We're bidding on a framework tender from the national training authority. They are fitting out robot cells in technical colleges and need a pneumatic three-jaw parallel gripper that picks up round parts and centres them, about 2,000 a year. Colleges must be able to swap units without touching their plates or fingers. Trainees will run it into things, and nobody will ever oil it.

It has to carry a 1.7 kg part and move each jaw 4 mm. At 5 bar, 30 mm above the finger seats, each jaw should give 118 N closing and 130 N opening, because they also grip rings from inside. Air is dry and filtered, 1 to 6 bar, and the tender asks for a 10 bar proof. Plan on 60 cycles a minute, centring that repeats within 0.02 mm, and rooms from 5 to 50 °C. Keep it inside an 80 mm circle with the jaws open, 55 mm from plate to finger seats, and 400 g without fingers. With the air off, the jaws must move by hand, so a trapped part can come out.

What it has to fit: the plates have a 42 mm spigot, 1.5 mm high, and M5 screws on a 53 mm circle, which come either from the front between the jaws or from behind in line with them. Two 4 mm dowels sit opposite each other on that circle, 22.5 degrees off a jaw's line. Fingers sit on a seat 8 mm wide and 21 long, with two M4 screws 12 apart and a 3 mm key midway; closed, the screws are 14.5 and 26.5 mm from the axis. Air arrives through two M5 fittings. Both end positions must show on the magnetic switches the colleges stock, which slide into a 6.4 mm groove with a 5 mm mouth.

# The design

The part weighs 1.7 × 9.81 = 16.7 N. Three fingers at 118 N with a friction of 0.2 hold 3 × 118 × 0.2 = 71 N, or 4.2 times that, so the payload follows if the jaw force is there. The force is the hard part, because it is asked for 30 mm above the seats, where it tips each jaw in its guide and friction eats into it. At 6 bar the highest rated jaw load is 130 × 6/5 = 156 N.

**One motion for three jaws**

My first thought is a small radial cylinder for each jaw. 130 N at 5 bar needs 260 mm², an 18.2 mm bore before friction, and three of those fit in the circle. But nothing makes them arrive together, so the part ends up wherever the three frictions balance. Gearing them together brings back the pieces I hoped to save. Three bell cranks on a central piston do keep time, but each adds a pivot and a pin in a slot, with clearance at both and line contact at the jaw.

I choose one central piston that carries a cam with three sloping wedges. Each wedge has a T section and runs in a matching groove in its jaw. Its outer face pushes the jaw out, and the undersides of its head pull the jaw in. The contacts are flat and the three jaws share one solid piece.

The slope sets both force and height. At 35 degrees from the axis a jaw moves 0.7 of the piston's travel, so 4 mm needs 5.7 mm, and I give the piston 6.1 to take up the wedge's play and the tolerances. At 20 degrees the piston would need 11.4 mm. Those 5.3 mm more are needed once in the cylinder and again above the cam, which takes the height from 47 to about 58 mm, over the limit. At 45 degrees the force falls by 30 %, which would take the closing estimate below to 96 to 115 N, short of the target.

A 40 mm bore with a 12 mm rod gives 628 N up and 572 N down at 5 bar. Without friction that is 628 / (3 × 0.7) = 299 N a jaw opening and 272 N closing. So 43 % of it has to reach the fingertips. With grease, a friction of 0.1 to 0.15 and 25 N of seal drag, I estimate 137 to 164 N closing and 147 to 178 N opening, still to be tested. A 32 mm bore would give 165 N closing before friction and need 72 %, which I don't expect to get. A 40 mm bore also leaves 3.75 mm of metal beside the 5.5 mm mounting holes.

**Stacking it into 47 mm**

The recess for the plate's spigot takes the first 2 mm, with 0.5 to spare. Right above it sits a standard retaining ring, then the cap, then the piston. The rod needs a long guide. If that stood on top of the cylinder it would cost height, so it hangs from the dividing wall into a cup in the piston: 8.5 mm of guide, with a wall only 2.2 mm thick at the wedge pockets. The guide's end is also the upper stop, and a ring on the cap is the lower one. Both leave an air gap at the piston's face.

The ring's groove has 2 mm of land below it, where its standard wants 3.8; the other 1.8 mm would add to the height. At 10 bar the cap pushes with π/4 × 41² × 1.0 = 1,320 N, and over π × 44.5 × 2 = 280 mm² the land shears at 4.7 MPa. It bends at 6 × 1,320 × 1.25 / (π × 44.5 × 2²) = 18 MPa at most, and the alloy yields at about 240, so it holds.

The bore narrows in two cones, from 42 to 41 and from 41 to 40. They lead in the cap's O-ring and the piston's seal. The opening port lies in the 41 mm part, so the piston's seal never rubs over it.

**Jaws that tip**

Each jaw is an inverted T with a foot 16 wide and 7 high. At 6 bar, fully open and gripping from inside, 156 N acts about 39 mm above the wedge contact. That makes 6.1 N·m. About 20 mm of the foot is then still guided, and with a lever of two thirds of that, the slot's roof takes roughly 460 N near its outer end. The foot therefore runs on 3.5 mm inward under the cover, which lengthens the guide and carries the lips that the wedge pulls on. Feet are ground to match their own anodised slots with 0.01 to 0.02 mm of play; centring rests on that play and on the ground wedges and rod. A set of jaws stays with its body.

The wedge's pull is hardest when closed, where the overlap is shortest. At 6 bar, 686/3 = 229 N a wedge becomes 229 / sin 35° = 399 N on 3.6 × 4.4 mm, or 25 MPa. The push with the jaws fully open comes to about the same. Jaws and cam are C45 steel, hardened and ground on the sliding faces, with the threads left soft.

**Making 2,000 a year**

The body is 6061-T6 extrusion with the four switch grooves in the section, about 90 m of it a year before saw cuts. Milling undercut grooves from round bar would take four long passes per body. A die casting risks pores in a cylinder proofed at 10 bar and takes hard anodising poorly. The slice is hollowed and slotted on the mill and bored on the lathe, then hard anodised, and the cylinder is polished afterwards. Piston and cap are turned from the same alloy. Jaws are milled from bar; the cam is turned, then milled. The cover is laser-cut stainless sheet.

I buy the screws, the retaining ring, the nitrile seals and a slit ring of magnetic rubber for the piston. The magnet passes 5 mm inside the switch groove's floor. I estimate 4.5 mT at a switch when hot, against the 3 to 4 that such switches need. The gripper itself has no cables. The fittings of the two hoses screw into M5 ports on the side, and each port ends in a 1.5 mm orifice.

**Putting it together**

The rod seal goes in first, then the jaws from outside, left standing about 6.3 mm out. The cam drops in from the top until its hooks land on the jaws' lips, and pressing it home draws the jaws in. The cover closes the top. The body is turned over for the small O-ring, the piston and one M5 screw, which clamps with 4.4 kN against the 0.69 kN that closing pulls at 6 bar. Cap, retaining ring and label finish it. All seals but the rod's can be reached from the base with a pair of ring pliers and a hexagon key; for the rod's, the cover and the cam must come out as well. Bore, slots and wedges are greased as they go in, and each foot has four pockets that hold more.

**Against the brief**

- Payload 1.7 kg: to be tested with the jaw force at 5 bar; 118 N a jaw would hold 4.2 times the weight at a friction of 0.2.
- 118 N closing and 130 N opening: to be tested. The estimate holds up to a friction of about 0.18, so dry or dirty jaws will miss it.
- Travel 4 mm a jaw: to be tested. At nominal sizes 6.1 × 0.7 less 0.12 of wedge play leaves 4.15 mm. A piston stroke of 5.9 mm would leave 4.01 mm, and tolerances or the anodising on the stops can take more than that hundredth. The 0.2 mm more costs that much guide length.
- 1 to 6 bar: missed at 1 bar with the full load. Movement is to be tested at the low end, where 114 N closes the piston against about 25 N of drag. At 1 bar the part isn't held: 3 × 118 / 5 × 0.2 = 14 N against 16.7 N. A larger piston won't pass the 42 mm recess, so the wedges must stand at about 28 degrees from the axis, which adds about 4 mm of height and some mass, unless the authority, not yet asked, wants the full load only at a higher pressure.
- 10 bar proof: met by calculation, against a yield of about 240 MPa. The dividing wall, taken as 2.2 mm thick all over, sees 0.75 × 1.0 × 20² / 2.2² = 62 MPa. With the piston's 1,257 N on the guide instead, it sees at most 3 × 1,257 / (2π × 2.2²) = 124 MPa. The cap, as a plate 4.7 mm thick, sees about 1.24 × 1.0 × 20.5² / 4.7² = 24 MPa; with the piston pressed on it and the bolt's well cut in, about 86 at most. The thinnest cylinder wall, 3.25 mm beside a mounting hole, sees 1.0 × 20.5 / 3.25 = 6.3 MPa.
- 60 cycles a minute: met. At 50 mm/s a stroke takes 0.12 s, and a cycle has 1 s for two.
- Repeat within 0.02 mm: to be tested.
- 5 to 50 °C: nitrile and lithium grease suit it; the switch signal when hot is to be tested.
- Circle of 80 mm: met by the gripper alone, 72 mm over the corners of the open jaws' feet. Air fittings and check valves have 40 − 30.3 = 9.7 mm outside a port's face; valves that fit there must be found.
- Height 55 mm: met, 47 mm.
- Mass 400 g: to be checked. The gripper alone comes to 350 to 360 g, and the two check valves named below, with their vents, must stay within the 40 g left.
- No oiling: greased for life; how long that lasts is to be tested.
- Jaws move by hand: the slope is far from locking, once the check valves named below are vented, but a push at the fingertips loses about 2 × 0.15 × 39 / 13 = 0.9 of itself to friction. The instructions must say to push at the seats; the push needed there is to be tested.
- Plates, fingers and fittings: met, with a 42 H9 recess, screws and a 4 H9 dowel hole and slot on 53 mm, seats of 8 × 21 mm, M4 threads at 14.5 and 26.5 mm, a 3 mm key slot and M5 ports. Switches fit their grooves; their signal at both ends is to be tested.

There are three more weak spots, and all stay open. The jaw slots are open to dust, because a seal there would add drag; wipers must be tried, and their drag set against the force left. There is no spring, so the grip goes when the air goes, and the part can fall on a trainee. A safe hold without air is missed. Before release each gripper must therefore get a piloted check valve for each hose, close to the port, with a hand vent to open before a trapped part or the cap is taken out; how long they hold, and whether they open at 1 bar, is to be tested. I still have to find valves that stay within the mass, and to ask the authority whether a vent will do, because with the air off the valves hold the jaws until it is opened. The model doesn't have these valves and vents yet. And if one jaw hits something first at 6 bar, the wedge pushes the rod sideways. I estimate 700 N, which with the jaws nearly open acts 12 mm above the middle of the guide's upper land and 17 mm above the lower one. The upper land then takes 700 × 17 / 5 = 2,400 N on 12 × 4.55 mm, or 44 MPa, and the lower 1,700 N on 12 × 0.7 mm, or 200 MPa. I set the rod seal low to give the upper land most of the guide's length, and crashes are the first thing I will test. If the lower land suffers, it must be made longer.

design.py (build123d, millimetres) builds the pieces and their assembly, and ends with product, the parts list, where each made piece names the folder of its shop programs. Its other words: bodies: what moves as one, the first standing still; joins: how the copies of a body hold; joints: a tree, each at 0 in the pose drawn; flexible: thin and springy; stops: copies that meet at the end of a range; loops: pins that close a linkage; cables: drawn only; order: each copy with the way it comes from, and how far; show: about six seconds of the product at work; along: threaded on before the wire is fixed; yearly: how many are made in a year; spec: the ratings, loads, sizes and flows of such a product; aside: pushed off its place meanwhile; drives: what moves each axis; tools: tool points with their payload.

FILE: design.py
import math

from build123d import *


# ---- Layout: z from the base; the jaws stand closed
JAW_ANGLES = (90, 210, 330)
MOUNT_ANGLES = tuple((a + 60) % 360 for a in JAW_ANGLES)  # mounting holes and cover screws lie between the jaws
JAW_STROKE = 4  # 8 on the diameter
WEDGE_ANGLE = 35  # from the axis
WEDGE_SLOPE = math.tan(math.radians(WEDGE_ANGLE))  # jaw travel to piston travel
LOST_STROKE = 0.4  # of the piston: 0.17 takes up the wedges' play at each reversal, the rest covers tolerances and the anodising on the stops
PISTON_STROKE = round(JAW_STROKE / WEDGE_SLOPE + LOST_STROKE, 1)
EDGE = 0.3  # broken edges
PITCH = {2.5: 0.45, 4: 0.7, 5: 0.8}  # ISO metric coarse threads
RUN_OUT = 2  # pitches drilled past a blind thread
MOUTH = 0.6  # a thread's countersink is this much wider than the thread

# ---- Body, outside
BODY_D, BODY_H = 62, 44
BODY_CHAMFER = 3.5
GROOVE_ANGLES = tuple(a + side * 20 for a in MOUNT_ANGLES[1:] for side in (-1, 1))
GROOVE_W, GROOVE_MOUTH = 6.4, 5  # square groove for D-Y59 pattern magnetic switches
GROOVE_FLOOR, GROOVE_LIP = 24.7, 29.2  # from the axis
GROOVE_R = 0.3
MOUNT_PCD, MOUNT_D = 53, 5.5  # for M5 socket screws, ISO 4762
MOUNT_SEAT_W, MOUNT_SEAT_DEPTH = 9.5, 9
MOUNT_SEAT_MOUTH = math.sqrt(BODY_D**2 - MOUNT_SEAT_W**2) / 2  # where a seat's flanks meet the outside
BASE_THREAD, BASE_THREAD_DEPTH = 5, 10
PIN_D, PIN_DEPTH, PIN_SLOT_L = 4, 4, 5  # H9 hole and slot for ISO 2338 dowels
PIN_DRILL_D, PIN_DRILL_DEPTH = 3.8, 4.6  # ahead of the reamer
PIN_ANGLE = JAW_ANGLES[2] - 22.5  # the slot lies opposite
OPEN_PORT = (180, 9)  # angle, height
CLOSE_PORT = (120, 25.2)
PORT_THREAD, PORT_DEPTH = 5, 6  # M5 x 0.8 air port
PORT_FACE_D, PORT_FACE_R = 12, 30.3  # spot face for the gasket and hexagon of an M5 push-in fitting
ORIFICE_D = 1.5

# ---- Body, jaw guides and cam chamber
SLOT_Z, SLOT_W, SLOT_H = 32, 16, 7  # the T-slot's floor, width and height
SLOT_END, SLOT_END_R = 3, 7  # its inner end, round like the T-slot cutter
NECK_SLOT_W = 8.4
ROOF_CHAMFER = 0.4  # clears the radius at the root of the jaw's neck
CHAMBER_D, CHAMBER_Z = 15, 28.2
CHAMBER_REACH = 20  # each wedge has a pocket under its jaw

# ---- Body, cylinder: it narrows in two cones, so that each seal meets a lead-in and neither rubs over the ring's groove or a port
BORE_D, BORE_TOP = 40, 26  # fine-bored, and polished to Ra 0.2 after anodising
RECESS_D, RECESS_DEPTH = 42, 2  # H9 centring recess
RING_GROOVE_D, RING_GROOVE_W = 44.5, 1.85  # DIN 472; the land under it is the recess's 2 in place of the standard's 3.8
CAP_LEAD_Z, CAP_LEAD_L = 4.4, 1.4  # a cone of 20 degrees, which leads in the cap's O-ring and stops the cap
CAP_BORE_D = 41  # the cap's O-ring and the opening port lie in it; the piston's seal passes clear
BORE_LEAD_Z, BORE_LEAD_L = 9.9, 1.8  # a cone of 15 degrees, which leads in the piston's seal
GUIDE_D, GUIDE_Z = 20, 19.7  # the rod's guide hangs from the wall into the piston, and is its upper stop
ROD_BORE_D = 12
ROD_SEAL_D, ROD_SEAL_H = 16, 2.3
SEAL_GROOVE_W = 2.65  # for the rod seal and the piston seal
ROD_GROOVE_Z = GUIDE_Z + 1  # low in the guide: the long land above it takes the wedges' side load

# ---- Jaw: x from the inner end of its top, z from its underside
JAW_INNER = 10  # from the axis, closed
JAW_L, JAW_W, JAW_H = 21, 8, 15  # the finger's seat is 8 h9 wide
JAW_CHAMFER, FOOT_CHAMFER = 0.5, 0.4
JAW_ROOT_R = 0.5  # where the hardened foot meets the neck
GUIDE_PLAY = 0.04  # before anodising; each foot is ground to match its anodised slot, with 0.01 to 0.02 of play
FOOT_W, FOOT_H = SLOT_W - GUIDE_PLAY, SLOT_H - GUIDE_PLAY
NOSE_L, NOSE_W = 3.5, 12  # the foot runs on under the cover
GREASE_X, GREASE_Y = (5, 11), 6.2  # grease pockets in the foot's underside and shoulders, between its loaded ends
GREASE_R, GREASE_DEPTH = 2, 0.25
KEY_W, KEY_DEPTH = 3, 2  # H9 slot for the finger's key
FINGER_THREAD, FINGER_SPACING = 4, 12
FINGER_DEPTH = 8
FINGER_HOLES = [(JAW_L / 2 + side * FINGER_SPACING / 2, 0) for side in (-1, 1)]

# ---- Wedge: a T that leans toward the axis, in a T-groove of the jaw
WEDGE_R = 14.8  # the groove's floor from the axis, at the height of the jaw's underside
TEE_W, TEE_T = 8, 3  # the groove's head; its floor and lips are ground, like the wedge's faces
TEE_NECK, LIP_T = 4, 3  # its neck, and the lips that the wedge pulls on
WEDGE_PLAY = 0.1  # across the working faces
WEDGE_W, WEB_W = TEE_W - 0.4, TEE_NECK - 0.8  # the head steers the web in between the lips
WEDGE_LEAD = 0.5  # chamfers round the lower end of the head, which enters first
UNDERCUT_W = 3.5  # room for the jaw's lips

# ---- Cap: z from the face that bears on the retaining ring
RING_T = 1.75
CAP_Z = RECESS_DEPTH + RING_T
CAP_PLAY, CAP_FLOAT = 0.1, 0.1  # on the diameter, and by which its cone begins below the body's, before anodising
CAP_FLANGE_T, CAP_T = CAP_LEAD_Z - CAP_Z - CAP_FLOAT, 4.7
CAP_GROOVE_D, CAP_GROOVE_Z, CAP_GROOVE_W = 38.6, 2, 2
CAP_ORING = (38, 1.5)
CAP_STOP_D, CAP_H = 18, 5.75  # the ring on which the piston lands
CAP_WELL_D, CAP_WELL_DEPTH = 10, 5.5  # takes the bolt's head
CAP_HUB_H = 1.25  # under the well, inside the retaining ring and clear of the centring recess

# ---- Piston: z from its underside
PISTON_Z = CAP_Z + CAP_H
PISTON_D, PISTON_H = BORE_D - 0.1, 9.8
PISTON_CUP_D = GUIDE_D + 1  # takes the rod's guide
PISTON_CUP_Z = GUIDE_Z - PISTON_STROKE - PISTON_Z  # its floor lands on the guide, outside the rod
MAGNET_D, MAGNET_BORE, MAGNET_T, MAGNET_SLIT = 39.4, 30, 3, 0.6
MAGNET_GROOVE_Z, MAGNET_GROOVE_W = 0.8, 3.15
PISTON_GROOVE_D, PISTON_GROOVE_Z = 34, 4.75  # the long land above it enters the bore ahead of the seal, and guides the piston
PISTON_SEAL_H, PISTON_SEAL_SQUEEZE = 2.3, 0.4
PILOT_DEPTH = 1.6  # the rod's seat
BOLT_D, BOLT_L, BOLT_HEAD_D, BOLT_HEAD_H, BOLT_KEY = 5, 16, 8.5, 5, 4  # ISO 4762; its whole head bears on the piston's underside
BOLT_HOLE_D, BOLT_HOLE_LEAD = 5.3, 0.2  # the chamfer clears the radius under its head

# ---- Cam: z from the end of its rod
CAM_Z = PISTON_Z + PISTON_CUP_Z - PILOT_DEPTH
ROD_D, ROD_L = ROD_BORE_D - 0.04, 16.5  # hardened and ground; it has 0.01 to 0.02 of play in the anodised guide
ROD_LEAD = (0.3, 0.7)  # across and along: lead-in for the rod seal
CAM_D, CAM_H = 31, 23.6
ARM_ANGLES = tuple(a - JAW_ANGLES[0] for a in JAW_ANGLES)
CAM_ROOT_R = 10  # between the wedges
RELIEF_D, RELIEF_W = 11.5, 0.7  # the grinding wheel's run-out under the wedges
BOLT_ORING = (5, 1)
BOLT_SEAT_D, BOLT_SEAT_DEPTH = 7.4, 0.8  # for that O-ring, in the rod's end
BOLT_FREE_L, CAM_THREAD_DEPTH = 6, 9  # the thread begins so far up the rod, so that the bolt has a length to stretch

# ---- Cover and its screws
COVER_SEAT_D, COVER_T = 31, 2
COVER_D = COVER_SEAT_D - 0.3
COVER_Z = BODY_H - COVER_T
NOTCH_END, NOTCH_W, NOTCH_R = 9.3, 8.6, 0.3  # the notches for the jaws; their ends from the axis
SCREW_PCD = 21
SCREW_D, SCREW_HEAD_D, SCREW_HEAD_H = 2.5, 4.7, 1.5  # ISO 7046
SCREW_RIM = SCREW_HEAD_H - (SCREW_HEAD_D - SCREW_D) / 2
SCREW_HOLE_D, SCREW_SINK_D = 2.9, 5
SCREW_SINK_DROP = SCREW_HEAD_H - (SCREW_SINK_D - SCREW_D) / 2  # the cone begins so far down, and the head lies flush
SCREW_L, SCREW_THREAD_DEPTH = 6, 5
CROSS_D, CROSS_W, CROSS_DEPTH = 2.8, 0.6, 1.5  # cross recess H1

# ---- Retaining ring, DIN 472 42 x 1.75
RING_LUG, RING_B, RING_HOLE, RING_GAP = 5.9, 4.1, 2.5, 7.1

# ---- Label, blank
LABEL_ANGLE, LABEL_Z = 223, 9.8
LABEL_W, LABEL_H, LABEL_T = 16, 11, 0.1
LABEL_ARC = math.degrees(2 * LABEL_W / BODY_D)

UP = (Align.CENTER, Align.CENTER, Align.MIN)
OUTWARD = (Align.MIN, Align.CENTER)


def polar(radius, angle):
    return radius * math.cos(math.radians(angle)), radius * math.sin(math.radians(angle))


def turned(angles):
    return [Rot(0, 0, a) for a in angles]


def core_d(thread):
    return thread - PITCH[thread]


def drilled_depth(thread, depth):
    return depth + RUN_OUT * PITCH[thread]


def wedge_plane(x, z):
    """The plane of a wedge face through (x, 0, z): its x runs down the slope, its normal points outward and up."""
    across, along = polar(1, WEDGE_ANGLE)
    return Plane(origin=(x, 0, z), x_dir=(along, 0, -across), z_dir=(across, 0, along))


def port_plane(port):
    """On a port's spot face, looking outward."""
    angle, height = port
    return Plane(origin=(*polar(PORT_FACE_R, angle), height), x_dir=(0, 0, 1), z_dir=(*polar(1, angle), 0))


def half_section(points):
    """The half section of a round piece, from (radius, z) corners."""
    with BuildSketch(Plane.XZ) as section:
        with BuildLine():
            Polyline(*points, close=True)
        make_face()
    return section.sketch


def tapped_hole(thread, depth):
    """A blind tapped hole down from the origin: countersink, thread, and the drill's run-out."""
    with BuildPart(mode=Mode.PRIVATE) as hole:
        r, core, floor = thread / 2, core_d(thread) / 2, -drilled_depth(thread, depth)
        revolve(half_section([(0, 0), (r + MOUTH / 2, 0), (r, -MOUTH / 2), (r, -depth), (core, -depth), (core, floor), (0, floor)]), Axis.Z)
    return hole.part


def edge_break(start, width, radius):
    """What breaks the top edge of a slot that runs outward along x from start, with corners of that radius."""
    inside = 0.1
    with BuildPart(mode=Mode.PRIVATE) as cutter:
        for z, grow in ((BODY_H - EDGE - inside, -inside), (BODY_H + inside, EDGE + inside)):
            with BuildSketch(Plane.XY.offset(z)):
                with Locations((start - grow, 0)):
                    RectangleRounded(BODY_D / 2, width + 2 * grow, radius + grow, align=OUTWARD)
        loft(ruled=True)
    return cutter.part


def body_section():
    """The extruded section: a round with four switch grooves."""
    with BuildSketch() as section:
        with Locations(Rot(0, 0, GROOVE_ANGLES[0])):  # the circle starts in a groove, so that the outside is unbroken
            Circle(BODY_D / 2)
        with Locations(*turned(GROOVE_ANGLES)):
            with Locations((GROOVE_FLOOR, 0)):
                Rectangle(GROOVE_LIP - GROOVE_FLOOR, GROOVE_W, align=OUTWARD, mode=Mode.SUBTRACT)
                Rectangle(BODY_D / 2, GROOVE_MOUTH, align=OUTWARD, mode=Mode.SUBTRACT)
        fillet(section.vertices(), GROOVE_R)
    return section.sketch


def make_body():
    outer, recess, bore, rod = BODY_D / 2, RECESS_D / 2, BORE_D / 2, ROD_BORE_D / 2
    cap_bore, guide = CAP_BORE_D / 2, GUIDE_D / 2
    ring_top, seal_top = RECESS_DEPTH + RING_GROOVE_W, ROD_GROOVE_Z + SEAL_GROOVE_W
    seat, seat_arc = MOUNT_SEAT_W / 2, math.degrees(2 * MOUNT_SEAT_W / BODY_D)
    with BuildPart() as body:
        extrude(body_section(), amount=BODY_H)
        # the broad top chamfer and the broken base edge
        revolve(half_section([(outer - BODY_CHAMFER, BODY_H), (outer + 1, BODY_H), (outer + 1, BODY_H - BODY_CHAMFER - 1)]), Axis.Z, mode=Mode.SUBTRACT)
        revolve(half_section([(outer - EDGE, 0), (outer + 1, 0), (outer + 1, EDGE + 1)]), Axis.Z, mode=Mode.SUBTRACT)
        # from the base up: centring recess, ring groove, cap's bore, cylinder, rod's guide with its seal groove, cam chamber, cover recess
        revolve(half_section([
            (0, 0), (recess + EDGE, 0), (recess, EDGE),
            (recess, RECESS_DEPTH), (RING_GROOVE_D / 2, RECESS_DEPTH), (RING_GROOVE_D / 2, ring_top), (recess, ring_top),
            (recess, CAP_LEAD_Z), (cap_bore, CAP_LEAD_Z + CAP_LEAD_L), (cap_bore, BORE_LEAD_Z), (bore, BORE_LEAD_Z + BORE_LEAD_L), (bore, BORE_TOP),
            (guide, BORE_TOP), (guide, GUIDE_Z), (rod + EDGE, GUIDE_Z), (rod, GUIDE_Z + EDGE),
            (rod, ROD_GROOVE_Z), (ROD_SEAL_D / 2, ROD_GROOVE_Z), (ROD_SEAL_D / 2, seal_top), (rod, seal_top),
            (rod, CHAMBER_Z - EDGE), (rod + EDGE, CHAMBER_Z), (CHAMBER_D / 2, CHAMBER_Z), (CHAMBER_D / 2, COVER_Z),
            (COVER_SEAT_D / 2, COVER_Z), (COVER_SEAT_D / 2, BODY_H - EDGE), (COVER_SEAT_D / 2 + EDGE, BODY_H), (0, BODY_H),
        ]), Axis.Z, mode=Mode.SUBTRACT)
        # T-slots: the neck, the wedge's pocket under it, the guide for the foot, the chamfers on its roof
        with BuildSketch(Plane.XY.offset(SLOT_Z)):
            with Locations(*turned(JAW_ANGLES)):
                Rectangle(BODY_D, NECK_SLOT_W, align=OUTWARD)
        extrude(amount=BODY_H - SLOT_Z, mode=Mode.SUBTRACT)
        with BuildSketch(Plane.XY.offset(CHAMBER_Z)):
            with Locations(*turned(JAW_ANGLES)):
                SlotCenterPoint((CHAMBER_REACH / 2, 0), (CHAMBER_REACH - NECK_SLOT_W / 2, 0), NECK_SLOT_W)
        extrude(amount=SLOT_Z - CHAMBER_Z, mode=Mode.SUBTRACT)
        with BuildSketch(Plane.XY.offset(SLOT_Z)):
            with Locations(*turned(JAW_ANGLES)):
                with Locations((SLOT_END, 0)):
                    RectangleRounded(BODY_D, SLOT_W, SLOT_END_R, align=OUTWARD)
        extrude(amount=SLOT_H, mode=Mode.SUBTRACT)
        for angle in JAW_ANGLES:
            with BuildSketch(Plane.YZ.rotated((0, 0, angle)).offset(SLOT_END)):
                with Locations((0, SLOT_Z + SLOT_H)):
                    Trapezoid(NECK_SLOT_W + 2 * ROOF_CHAMFER, 2 * ROOF_CHAMFER, 45, align=(Align.CENTER, Align.MIN))
            extrude(amount=outer, mode=Mode.SUBTRACT)
        # mounting holes, with screw seats that open to the outside; the flanks and the floor of each mouth have broken edges
        with BuildSketch(Plane.XY.offset(BODY_H)):
            with Locations(*turned(MOUNT_ANGLES)):
                SlotCenterPoint((outer, 0), (MOUNT_PCD / 2, 0), MOUNT_SEAT_W)
                with Locations((MOUNT_SEAT_MOUTH - EDGE, 0)):
                    Polygon((0, -seat), (2, -seat - 2), (2, seat + 2), (0, seat), align=None)
        extrude(amount=-MOUNT_SEAT_DEPTH, mode=Mode.SUBTRACT)
        for angle in MOUNT_ANGLES:
            with BuildSketch(Plane.XZ.rotated((0, 0, angle - seat_arc / 2))):
                with Locations((outer - EDGE, BODY_H - MOUNT_SEAT_DEPTH)):
                    Polygon((0, 0), (1, -1), (1, 0), align=None)
            revolve(axis=Axis.Z, revolution_arc=seat_arc, mode=Mode.SUBTRACT)
        with PolarLocations(MOUNT_PCD / 2, len(MOUNT_ANGLES), MOUNT_ANGLES[0]):
            Hole(MOUNT_D / 2)
        # broken top edges of grooves, slots and seats
        with Locations(*turned(GROOVE_ANGLES)):
            add(edge_break(GROOVE_FLOOR, GROOVE_W, GROOVE_R), mode=Mode.SUBTRACT)
        with Locations(*turned(JAW_ANGLES)):
            add(edge_break(CHAMBER_D / 2, NECK_SLOT_W, GROOVE_R), mode=Mode.SUBTRACT)
        with Locations(*[(*polar(MOUNT_PCD / 2, a), BODY_H - EDGE - 1) for a in MOUNT_ANGLES]):
            Cone(MOUNT_SEAT_W / 2 - 1, MOUNT_SEAT_W / 2 + EDGE, EDGE + 1, align=UP, mode=Mode.SUBTRACT)
        # cover threads
        with Locations(*[(*polar(SCREW_PCD / 2, a), COVER_Z) for a in MOUNT_ANGLES]):
            add(tapped_hole(SCREW_D, SCREW_THREAD_DEPTH), mode=Mode.SUBTRACT)
        # base: threads, pin hole, locating slot and lead-ins
        with Locations(*[Location((*polar(MOUNT_PCD / 2, a), 0), (180, 0, 0)) for a in JAW_ANGLES]):
            add(tapped_hole(BASE_THREAD, BASE_THREAD_DEPTH), mode=Mode.SUBTRACT)
        with BuildSketch():
            with Locations(polar(MOUNT_PCD / 2, PIN_ANGLE)):
                Circle(PIN_D / 2)
            with Locations(polar(-MOUNT_PCD / 2, PIN_ANGLE)):
                SlotOverall(PIN_SLOT_L, PIN_D, rotation=PIN_ANGLE)
        extrude(amount=PIN_DEPTH, mode=Mode.SUBTRACT)
        with PolarLocations(MOUNT_PCD / 2, len(MOUNT_ANGLES), MOUNT_ANGLES[0]):
            Cone(MOUNT_D / 2 + EDGE, MOUNT_D / 2 - 1, EDGE + 1, align=UP, mode=Mode.SUBTRACT)
        with Locations(polar(MOUNT_PCD / 2, PIN_ANGLE)):
            Cone(PIN_D / 2 + EDGE, PIN_D / 2 - 1, EDGE + 1, align=UP, mode=Mode.SUBTRACT)
            Cylinder(PIN_DRILL_D / 2, PIN_DRILL_DEPTH, align=UP, mode=Mode.SUBTRACT)
        # air ports: spot face, thread, orifice into the cylinder
        with Locations(*[port_plane(port).location for port in (OPEN_PORT, CLOSE_PORT)]):
            Cylinder(PORT_FACE_D / 2, outer - PORT_FACE_R + 1, align=UP, mode=Mode.SUBTRACT)
            add(tapped_hole(PORT_THREAD, PORT_DEPTH), mode=Mode.SUBTRACT)
            Hole(ORIFICE_D / 2, PORT_FACE_R - bore + 1)
    return body.part


def foot_outline():
    """Clockwise from the outer end; the tapered nose leads the foot into its slot."""
    return [(JAW_L, -FOOT_W / 2), (0, -FOOT_W / 2), (-NOSE_L, -NOSE_W / 2), (-NOSE_L, NOSE_W / 2), (0, FOOT_W / 2), (JAW_L, FOOT_W / 2)]


def grease_pocket():
    """The track of a ball along x."""
    with BuildPart(mode=Mode.PRIVATE) as pocket:
        with BuildSketch():
            SlotCenterPoint((sum(GREASE_X) / 2, 0), (GREASE_X[1], 0), 2 * GREASE_R)
            split(bisect_by=Plane.XZ)
        revolve(axis=Axis.X)
    return pocket.part


def make_jaw():
    with BuildPart() as jaw:
        # foot, chamfered along its flanks and round its nose
        with BuildSketch():
            Polygon(*reversed(foot_outline()), align=None)
        extrude(amount=FOOT_H)
        chamfer([edge for edge in jaw.edges().filter_by(Plane.XY) if edge.center().X < JAW_L - EDGE], FOOT_CHAMFER)
        # neck, with its top edges chamfered
        Box(JAW_L, JAW_W, JAW_H, align=(Align.MIN, Align.CENTER, Align.MIN))
        top = jaw.faces().sort_by(Axis.Z)[-1].edges()
        chamfer(top.filter_by(Axis.X) + [top.sort_by(Axis.X)[-1]], JAW_CHAMFER)
        shoulder = jaw.faces().filter_by(Axis.Z).sort_by(Axis.Z)[1].edges()
        fillet([edge for edge in shoulder if edge.center().X > -NOSE_L / 2 and abs(edge.center().Y) < JAW_W / 2 + JAW_ROOT_R], JAW_ROOT_R)
        # grease pockets
        with Locations(*[(0, side * GREASE_Y, z) for side in (-1, 1) for z in (GREASE_DEPTH - GREASE_R, FOOT_H + GREASE_R - GREASE_DEPTH)]):
            add(grease_pocket(), mode=Mode.SUBTRACT)
        # key slot and threads for the finger
        with Locations((JAW_L / 2, 0, JAW_H - KEY_DEPTH)):
            Box(KEY_W, FOOT_W, KEY_DEPTH, align=UP, mode=Mode.SUBTRACT)
        with Locations(*[(x, y, JAW_H) for x, y in FINGER_HOLES]):
            add(tapped_hole(FINGER_THREAD, FINGER_DEPTH), mode=Mode.SUBTRACT)
        # slanted T-groove: head, neck, and the face of the lips
        floor = wedge_plane(WEDGE_R - JAW_INNER, 0)
        for below, width, depth in ((0, TEE_W, TEE_T), (TEE_T, TEE_NECK, LIP_T), (TEE_T + LIP_T, FOOT_W, LIP_T)):
            with BuildSketch(floor.offset(-below)):
                Rectangle(2 * JAW_H, width)
            extrude(amount=-depth, mode=Mode.SUBTRACT)
    return jaw.part


def make_cam():
    # three T-shaped wedges on the piston rod
    rod, tip = ROD_D / 2, CAM_D / 2
    with BuildPart() as cam:
        # three arms; turning cuts each head's lower end to a narrow tip, which finds the jaw's groove with room to spare
        with BuildSketch(Plane.XY.offset(ROD_L)) as star:
            with Locations(*turned(ARM_ANGLES)):
                Rectangle(CAM_D, WEDGE_W, align=OUTWARD)
            fillet(star.vertices().sort_by_distance((0, 0, 0))[:len(ARM_ANGLES)], CAM_ROOT_R)
            with Locations(Rot(0, 0, 180)):
                Circle(tip, mode=Mode.INTERSECT)
        extrude(amount=CAM_H - ROD_L)
        # on each: the face that pushes the jaw, and an undercut each side whose roof pulls it
        for angle in ARM_ANGLES:
            face = Plane(Rot(0, 0, angle) * wedge_plane(WEDGE_R, SLOT_Z - CAM_Z).location)
            with BuildSketch(face.offset(-WEDGE_PLAY / 2)):
                Rectangle(CAM_D, TEE_W)
            extrude(amount=CAM_H, mode=Mode.SUBTRACT)
            with BuildSketch(face.offset(WEDGE_PLAY / 2 - TEE_T)):
                Rectangle(CAM_D, CAM_D)
                Rectangle(CAM_D, WEB_W, mode=Mode.SUBTRACT)
            extrude(amount=-UNDERCUT_W, mode=Mode.SUBTRACT)
            # lead-ins under the flanks of its head
            with BuildSketch(Plane.YZ.rotated((0, 0, angle)).offset(WEDGE_R - TEE_T)):
                with Locations((0, ROD_L)):
                    Polygon((WEDGE_W / 2 - WEDGE_LEAD, 0), (WEDGE_W / 2, 0), (WEDGE_W / 2, WEDGE_LEAD), align=None)
                mirror(about=Plane.YZ)
            extrude(amount=2 * TEE_T, mode=Mode.SUBTRACT)
        # and under its tip
        revolve(half_section([(tip - WEDGE_LEAD, ROD_L), (tip + 1, ROD_L), (tip + 1, ROD_L + WEDGE_LEAD + 1)]), Axis.Z, mode=Mode.SUBTRACT)
        # the rod, with a lead-in for its seal; in it the O-ring's seat, the bolt's free length and its thread
        revolve(half_section([(0, 0), (rod - ROD_LEAD[0], 0), (rod, ROD_LEAD[1]), (rod, ROD_L - RELIEF_W),
                              (RELIEF_D / 2, ROD_L - RELIEF_W), (RELIEF_D / 2, ROD_L), (0, ROD_L)]), Axis.Z)
        Cylinder(BOLT_SEAT_D / 2, BOLT_SEAT_DEPTH, align=UP, mode=Mode.SUBTRACT)
        Cylinder(BOLT_HOLE_D / 2, BOLT_FREE_L, align=UP, mode=Mode.SUBTRACT)
        Cylinder(BOLT_D / 2, BOLT_FREE_L + CAM_THREAD_DEPTH, align=UP, mode=Mode.SUBTRACT)
        Cylinder(core_d(BOLT_D) / 2, BOLT_FREE_L + drilled_depth(BOLT_D, CAM_THREAD_DEPTH), align=UP, mode=Mode.SUBTRACT)
    return cam.part


def make_piston():
    # grooves for magnet and seal outside; the cup for the rod's guide, the rod's pilot and the bolt's hole inside
    r, cup, pilot, hole = PISTON_D / 2, PISTON_CUP_D / 2, ROD_BORE_D / 2, BOLT_HOLE_D / 2
    with BuildPart() as piston:
        revolve(half_section([
            (hole + BOLT_HOLE_LEAD, 0), (r - EDGE, 0), (r, EDGE), (r, PISTON_H - EDGE), (r - EDGE, PISTON_H),
            (cup + EDGE, PISTON_H), (cup, PISTON_H - EDGE), (cup, PISTON_CUP_Z), (pilot + EDGE, PISTON_CUP_Z), (pilot, PISTON_CUP_Z - EDGE),
            (pilot, PISTON_CUP_Z - PILOT_DEPTH), (hole, PISTON_CUP_Z - PILOT_DEPTH), (hole, BOLT_HOLE_LEAD),
        ]), Axis.Z)
        for z, width, root in ((PISTON_GROOVE_Z, SEAL_GROOVE_W, PISTON_GROOVE_D), (MAGNET_GROOVE_Z, MAGNET_GROOVE_W, MAGNET_BORE)):
            with BuildSketch(Plane.XY.offset(z)):
                Circle(BORE_D / 2)
                Circle(root / 2, mode=Mode.SUBTRACT)
            extrude(amount=width, mode=Mode.SUBTRACT)
    return piston.part


def make_cap():
    # a coned flange for the retaining ring, a spigot with the O-ring's groove, and a hub that is the piston's stop
    flange, spigot, hub, well = (RECESS_D - CAP_PLAY) / 2, (CAP_BORE_D - CAP_PLAY) / 2, CAP_STOP_D / 2, CAP_WELL_D / 2
    with BuildPart() as cap:
        revolve(half_section([
            (0, -CAP_HUB_H), (hub, -CAP_HUB_H), (hub, 0), (flange, 0), (flange, CAP_FLANGE_T), (spigot, CAP_FLANGE_T + CAP_LEAD_L),
            (spigot, CAP_T - EDGE), (spigot - EDGE, CAP_T), (hub, CAP_T), (hub, CAP_H),
            (well + EDGE, CAP_H), (well, CAP_H - EDGE), (well, CAP_H - CAP_WELL_DEPTH), (0, CAP_H - CAP_WELL_DEPTH),
        ]), Axis.Z)
        with BuildSketch(Plane.XY.offset(CAP_GROOVE_Z)):
            Circle(CAP_BORE_D / 2)
            Circle(CAP_GROOVE_D / 2, mode=Mode.SUBTRACT)
        extrude(amount=CAP_GROOVE_W, mode=Mode.SUBTRACT)
    return cap.part


def make_cover():
    with BuildPart() as cover:
        with BuildSketch() as blank:
            with Locations(Rot(0, 0, JAW_ANGLES[0])):
                Circle(COVER_D / 2)
            with Locations(*turned(JAW_ANGLES)):
                with Locations((NOTCH_END, 0)):
                    Rectangle(COVER_D / 2, NOTCH_W, align=OUTWARD, mode=Mode.SUBTRACT)
            fillet(blank.vertices(), NOTCH_R)
        extrude(amount=COVER_T)
        with Locations(*[(*polar(SCREW_PCD / 2, a), COVER_T - SCREW_SINK_DROP) for a in MOUNT_ANGLES]):
            Cylinder(SCREW_SINK_D / 2, SCREW_SINK_DROP, align=UP, mode=Mode.SUBTRACT)
            CounterSinkHole(SCREW_HOLE_D / 2, SCREW_SINK_D / 2, counter_sink_angle=90)
    return cover.part


def make_cover_screw():
    # ISO 7046 countersunk screw with a cross recess, set with thread locker; the head's top lies on z = 0
    r, head = SCREW_D / 2, SCREW_HEAD_D / 2
    with BuildPart() as screw:
        revolve(half_section([(0, 0), (head, 0), (head, -SCREW_RIM), (r, -SCREW_HEAD_H), (r, EDGE - SCREW_L), (r - EDGE, -SCREW_L), (0, -SCREW_L)]), Axis.Z)
        for plane in (Plane.XZ, Plane.YZ):
            with BuildSketch(plane):
                Polygon((-CROSS_D / 2, 0), (-CROSS_W * 0.75, -CROSS_DEPTH), (CROSS_W * 0.75, -CROSS_DEPTH), (CROSS_D / 2, 0), align=None)
            extrude(amount=CROSS_W / 2, both=True, mode=Mode.SUBTRACT)
        with Locations((0, 0, -CROSS_DEPTH)):
            Cone(CROSS_W / 3, CROSS_D / 4, CROSS_DEPTH, align=UP, mode=Mode.SUBTRACT)
    return screw.part


def make_piston_bolt():
    # ISO 4762 socket screw, A2-70, tightened to 4 N m (4.4 kN) with thread locker; the head bears on z = 0
    r, head, tip = BOLT_D / 2, BOLT_HEAD_D / 2, BOLT_D / 10
    with BuildPart() as bolt:
        revolve(half_section([(0, -BOLT_L), (r - tip, -BOLT_L), (r, tip - BOLT_L), (r, 0), (head, 0), (head, BOLT_HEAD_H - tip), (head - tip, BOLT_HEAD_H), (0, BOLT_HEAD_H)]), Axis.Z)
        with BuildSketch(Plane.XY.offset(BOLT_HEAD_H)):
            RegularPolygon(BOLT_KEY / 2, 6, major_radius=False)
        extrude(amount=-0.55 * BOLT_HEAD_H, mode=Mode.SUBTRACT)
    return bolt.part


def make_retaining_ring():
    # DIN 472, sprung into its groove
    outer = RING_GROOVE_D / 2
    reach, across = outer - RING_LUG + RING_HOLE, RING_GAP / 2 + RING_HOLE
    turn = math.asin(across / reach)
    with BuildPart() as ring:
        with BuildSketch() as flat:
            Circle(outer + RING_B)
            with Locations((0, -0.2 * RING_B)):
                Circle(outer - 0.8 * RING_B, mode=Mode.SUBTRACT)  # off centre: the ring thins toward its lugs
            with Locations(Rot(0, 0, math.degrees(turn))):
                with Locations((-RING_GAP / 4, -outer)):
                    Rectangle(2 * RING_HOLE + RING_GAP / 2, 2 * RING_LUG)
            mirror(about=Plane.YZ)
            Circle(outer, mode=Mode.INTERSECT)
            Rectangle(RING_GAP, 2 * outer, align=(Align.CENTER, Align.MAX), mode=Mode.SUBTRACT)
            fillet(flat.vertices(), 0.2 * RING_B)
            with Locations(*[(side * across, -reach * math.cos(turn)) for side in (-1, 1)]):
                Circle(RING_HOLE / 2, mode=Mode.SUBTRACT)  # for the pliers
        extrude(amount=RING_T)
    return ring.part


def o_ring(bore, cord):
    with BuildPart() as ring:
        Torus((bore + cord) / 2, cord / 2)
    return ring.part


def make_cap_o_ring():
    return o_ring(*CAP_ORING)


def make_bolt_o_ring():
    return o_ring(*BOLT_ORING)


def make_piston_seal():
    # double-acting compact seal: two beads and a waist, at its free size about its middle plane
    inner, outer, bead = PISTON_GROOVE_D / 2, BORE_D / 2 + PISTON_SEAL_SQUEEZE, PISTON_SEAL_H / 2
    with BuildPart() as seal:
        with BuildSketch(Plane.XZ):
            with Locations((inner + bead, 0), (outer - bead, 0)):
                Circle(bead)
        revolve(axis=Axis.Z)
    return seal.part


def make_rod_seal():
    # U-cup at its free size, with its lips toward the cylinder
    inner, outer, flare, lip = ROD_BORE_D / 2, ROD_SEAL_D / 2, 0.15, 0.6
    with BuildPart() as seal:
        revolve(half_section([
            (inner + flare, ROD_SEAL_H), (inner + flare, ROD_SEAL_H / 2), (inner - flare, EDGE), (inner - flare + lip, 0), ((inner + outer) / 2, ROD_SEAL_H / 2),
            (outer + flare - lip, 0), (outer + flare, EDGE), (outer - flare, ROD_SEAL_H / 2), (outer - flare, ROD_SEAL_H),
        ]), Axis.Z)
    return seal.part


def make_magnet():
    # a slit ring of magnetic rubber, opened to pass into its groove; it works the user's switches
    with BuildPart() as magnet:
        with BuildSketch():
            Circle(MAGNET_D / 2)
            Circle(MAGNET_BORE / 2, mode=Mode.SUBTRACT)
            Rectangle(MAGNET_D, MAGNET_SLIT, align=OUTWARD, mode=Mode.SUBTRACT)
        extrude(amount=MAGNET_T)
    return magnet.part


def make_label():
    with BuildPart() as label:
        with BuildSketch(Plane.XZ.rotated((0, 0, -LABEL_ARC / 2))):
            with Locations((BODY_D / 2, 0)):
                Rectangle(LABEL_T, LABEL_H, align=(Align.MIN, Align.MIN))
        revolve(axis=Axis.Z, revolution_arc=LABEL_ARC)
    return label.part


if __name__ == "__main__":
    jaw, cover_screw = make_jaw(), make_cover_screw()
    assembly = Compound(children=[
        Location((0, 0, 0)) * make_body(),  # Body-1
        *[Location((*polar(JAW_INNER, a), SLOT_Z), (0, 0, a)) * jaw for a in JAW_ANGLES],  # Jaw
        Location((0, 0, CAM_Z), (0, 0, JAW_ANGLES[0])) * make_cam(),  # Cam-1
        Location((0, 0, PISTON_Z)) * make_piston(),  # Piston-1
        Location((0, 0, CAP_Z)) * make_cap(),  # Cap-1
        Location((0, 0, COVER_Z)) * make_cover(),  # Cover-1
        *[Location((*polar(SCREW_PCD / 2, a), BODY_H), (0, 0, a)) * cover_screw for a in MOUNT_ANGLES],  # Cover screw
        Location((0, 0, PISTON_Z), (180, 0, 0)) * make_piston_bolt(),  # Piston bolt-1
        Location((0, 0, RECESS_DEPTH)) * make_retaining_ring(),  # Retaining ring-1
        Location((0, 0, PISTON_Z + MAGNET_GROOVE_Z + (MAGNET_GROOVE_W - MAGNET_T) / 2)) * make_magnet(),  # Magnet-1
        Location((0, 0, PISTON_Z + PISTON_GROOVE_Z + SEAL_GROOVE_W / 2)) * make_piston_seal(),  # Piston seal-1
        Location((0, 0, ROD_GROOVE_Z + SEAL_GROOVE_W - ROD_SEAL_H)) * make_rod_seal(),  # Rod seal-1
        Location((0, 0, CAP_Z + CAP_GROOVE_Z + CAP_GROOVE_W / 2)) * make_cap_o_ring(),  # Cap O-ring-1
        Location((0, 0, CAM_Z + BOLT_SEAT_DEPTH / 2)) * make_bolt_o_ring(),  # Bolt O-ring-1
        Location((0, 0, LABEL_Z), (0, 0, LABEL_ANGLE)) * make_label(),  # Label-1
    ])

# ---- Ratings
RATED_BAR, HIGHEST_BAR, PROOF_BAR = 5, 6, 10
PUSH_AREA = math.pi / 4 * BORE_D**2
PULL_AREA = PUSH_AREA - math.pi / 4 * ROD_BORE_D**2
OPENING_FORCE, CLOSING_FORCE, FINGER_REACH = 130, 118, 30  # N a jaw at the rated pressure, greased, so far above the jaw's top
JAWS = [(f"jaw {k}", f"Jaw-{k}", a) for k, a in enumerate(JAW_ANGLES, 1)]
JAW_TOP = SLOT_Z + JAW_H
FEED_LIFT = 9  # the cam stands so high when its hooks have landed on the jaws' lips
FEED_OUT = FEED_LIFT * WEDGE_SLOPE  # and the jaws so far out

product = {
    "name": "Three-jaw pneumatic centring gripper",
    "yearly": 2000,
    "pieces": {
        "Body": {"folder": "body", "material": "aluminium 6061-T6", "finish": "silver anodised aluminium"},
        "Jaw": {"folder": "jaw", "material": "steel C45", "finish": "#74777b blackened steel"},
        "Cam": {"folder": "cam", "material": "steel C45", "finish": "blackened steel"},
        "Piston": {"folder": "piston", "material": "aluminium 6061-T6", "finish": "silver anodised aluminium"},
        "Cap": {"folder": "cap", "material": "aluminium 6061-T6", "finish": "silver anodised aluminium"},
        "Cover": {"folder": "cover", "material": "stainless steel 304", "finish": "brushed stainless steel"},
        "Cover screw": {"bought": "countersunk screw ISO 7046 M2.5 x 6, cross recess, A2", "material": "stainless steel 304", "finish": "stainless steel", "grams": 0.26,
                        "threads": [{"male": True, "d": SCREW_D, "pitch": PITCH[SCREW_D], "from": [0, 0, -SCREW_HEAD_H], "to": [0, 0, -SCREW_L]}]},
        "Piston bolt": {"bought": "ISO4762 M5x16", "material": "stainless steel 304", "finish": "stainless steel"},
        "Retaining ring": {"bought": "bore circlip DIN 472 42 x 1.75, groove 44.5 x 1.85", "material": "spring steel", "finish": "nickel", "grams": 5.4, "flexible": True},
        # the magnet's rubber is filled with ferrite, and is three times as dense as plain nitrile
        "Magnet": {"bought": "rubber magnet ring 39.4 x 30 x 3, Br 0.24 T, slit, magnetised along", "material": "rubber NBR", "finish": "dark brown rubber", "grams": 5.7},
        "Piston seal": {"bought": "pneumatic piston seal 40 x 34 x 2.3, double-acting, NBR, 10 bar", "material": "rubber NBR", "finish": "black rubber", "grams": 0.9},
        "Rod seal": {"bought": "pneumatic rod seal 12 x 16 x 2.3, u-cup lip seal, NBR, 10 bar", "material": "rubber NBR", "finish": "black rubber", "grams": 0.2},
        "Cap O-ring": {"bought": "ORING 38x1.5", "material": "rubber NBR"},
        "Bolt O-ring": {"bought": "ORING 5x1", "material": "rubber NBR"},
        "Label": {"bought": "self-adhesive polyester label 16 x 11", "material": "PET", "finish": "white plastic", "grams": 0.02},
    },
    "bodies": {
        "body": ["Body-1"],
        "piston": ["Piston-1", "Cam-1", "Piston bolt-1", "Bolt O-ring-1", "Magnet-1", "Piston seal-1"],
        **{name: [copy] for name, copy, _ in JAWS},
    },
    "joins": [["Label-1", "Body-1", "glue"]],
    "joints": [
        {"name": "piston", "type": "slide", "on": "body", "moves": "piston", "at": [0, 0, PISTON_Z], "axis": [0, 0, 1], "range": [0, PISTON_STROKE]},
        # each jaw follows the cam as if the wedge had no play; its play takes 0.12 of this range and leaves 4.15, enough for the stroke of 4
        *[{"name": name, "type": "slide", "on": "body", "moves": name, "at": [*polar(JAW_INNER + JAW_L / 2, a), SLOT_Z + SLOT_H / 2], "axis": [*polar(1, a), 0], "range": [0, PISTON_STROKE * WEDGE_SLOPE]}
          for name, _, a in JAWS],
    ],
    "stops": [
        {"joint": "piston", "at": 0, "between": ["Piston-1", "Cap-1"]},
        {"joint": "piston", "at": PISTON_STROKE, "between": ["Piston-1", "Body-1"]},
    ],
    # no pin: each T-shaped wedge bears with flat faces in its jaw's slanted T-groove
    "loops": [{"type": "slot", "between": [name, "piston"], "at": [*polar(JAW_INNER + 1, a), SLOT_Z + 3], "axis": [*polar(1, a + 90), 0],
               "along": [*polar(-WEDGE_SLOPE, a), 1]} for name, _, a in JAWS],
    # these forces close the jaws, and those that open them are a tenth higher; the speed is set by the user's throttles
    "drives": [{"joint": "piston", "by": ["Body-1", "Piston-1"], "rated": round(PULL_AREA * RATED_BAR / 10), "peak": round(PULL_AREA * HIGHEST_BAR / 10), "speed": 50, "brake": False}],
    # the part hangs by friction (0.2 or more) between the user's fingers on all three jaws, not on one
    "tools": [{"on": "Jaw-1", "at": [0, 0, JAW_TOP + FINGER_REACH], "payload_kg": 1.7}],
    # Supply: air at 1 to 6 bar from an outside 5/2 valve. The lower M5 port feeds the cap side and opens the jaws; the upper one feeds
    # the rod side and closes them. The gripper has no electric part; the user's 24 V switches slide into the grooves and sense the magnet.
    "cables": [],
    # Greased for life with lithium-soap grease, NLGI 2, that nitrile bears; the air needs no oil. Each piece is greased as it goes in:
    # bore, rod's guide, rod and all four seals thinly, T-slots, feet, T-grooves and wedges thickly, and the jaws' pockets are filled.
    "order": [
        {"put": ["Body-1"]},
        {"put": ["Rod seal-1"], "from": [0, 0, -1], "travel": 30},
        *[{"put": [copy], "from": [*polar(1, a), 0], "travel": 30} for _, copy, a in JAWS],
        # The jaws are left standing out, anywhere within 0.7 of FEED_OUT. The cam comes straight down, steered by its arms in the neck slots and
        # its rod in the guide, until its hooks land on the jaws' lips. Pressed home from there, it draws the jaws in along its wedges:
        # seen from the cam, the body rises by FEED_LIFT and each jaw slides up its wedge.
        {"put": ["Cam-1"], "from": [0, 0, 1], "travel": 30,
         "aside": {"Body-1": [0, 0, -FEED_LIFT], "Rod seal-1": [0, 0, -FEED_LIFT], **{copy: [*polar(FEED_OUT, a), -FEED_LIFT] for _, copy, a in JAWS}}},
        {"put": ["Cover-1"], "from": [0, 0, 1], "travel": 10},
        {"put": ["Cover screw-1", "Cover screw-2", "Cover screw-3"], "from": [0, 0, 1], "travel": 12},
        {"put": ["Bolt O-ring-1"], "from": [0, 0, -1], "travel": 20},  # the body now stands base up
        {"group": "piston", "steps": [
            {"put": ["Piston-1"]},
            {"put": ["Magnet-1"], "from": [0, 0, -1], "travel": 8},  # opened at its slit
            {"put": ["Piston seal-1"], "from": [0, 0, 1], "travel": 8},
        ]},
        {"put": ["@piston"], "from": [0, 0, -1], "travel": 25},
        {"put": ["Piston bolt-1"], "from": [0, 0, -1], "travel": 30},
        {"group": "cap", "steps": [{"put": ["Cap-1"]}, {"put": ["Cap O-ring-1"], "from": [0, 0, 1], "travel": 6}]},
        {"put": ["@cap"], "from": [0, 0, -1], "travel": 15},
        {"put": ["Retaining ring-1"], "from": [0, 0, -1], "travel": 8},
        {"put": ["Label-1"], "from": [*polar(1, LABEL_ANGLE), 0], "travel": 8},
    ],
    "show": [
        {"move": {"piston": PISTON_STROKE}, "seconds": 1.2},
        {"move": {"piston": 0}, "seconds": 1.2},
        {"move": {"piston": PISTON_STROKE}, "seconds": 0.8},
        {"move": {"piston": 0}, "seconds": 0.8},
        {"move": {"piston": PISTON_STROKE}, "seconds": 1},
        {"move": {"piston": 0}, "seconds": 1},
    ],
    "spec": {
        "size": [None, None, JAW_TOP],
        "grams": 351,
        "mates": [["Body-1", f"PCD {MOUNT_PCD}"], ["Body-1", f"M{PORT_THREAD}"], ["Jaw-1", f"M{FINGER_THREAD}"]],
        # the piston works against all three jaws at once, so each line carries the force of three
        "work": [{"drive": "piston", "by": "fluid", "out": name, "travel": JAW_STROKE, "newtons": len(JAWS) * OPENING_FORCE, "rated": round(PUSH_AREA * RATED_BAR / 10)} for name, _, _ in JAWS],
        "loads": [
            {"in": "Body-1", "bar": PROOF_BAR},
            *[{"on": copy, "newtons": CLOSING_FORCE * HIGHEST_BAR / RATED_BAR, "way": [*polar(1, a), 0], "at": [*polar(JAW_INNER + JAW_L / 2, a), JAW_TOP + FINGER_REACH]} for _, copy, a in JAWS],
        ],
        "flows": [
            {"of": "air", "bar": HIGHEST_BAR, "in": [*polar(PORT_FACE_R - 1, OPEN_PORT[0]), OPEN_PORT[1]], "out": [*polar(BORE_D / 3, OPEN_PORT[0] + 180), PISTON_Z - 0.5], "bore": 1},
            {"of": "air", "bar": HIGHEST_BAR, "in": [*polar(PORT_FACE_R - 1, CLOSE_PORT[0]), CLOSE_PORT[1]], "out": [*polar(BORE_D / 3, CLOSE_PORT[0] + 180), BORE_TOP - 0.5], "bore": 1},
        ],
    },
}
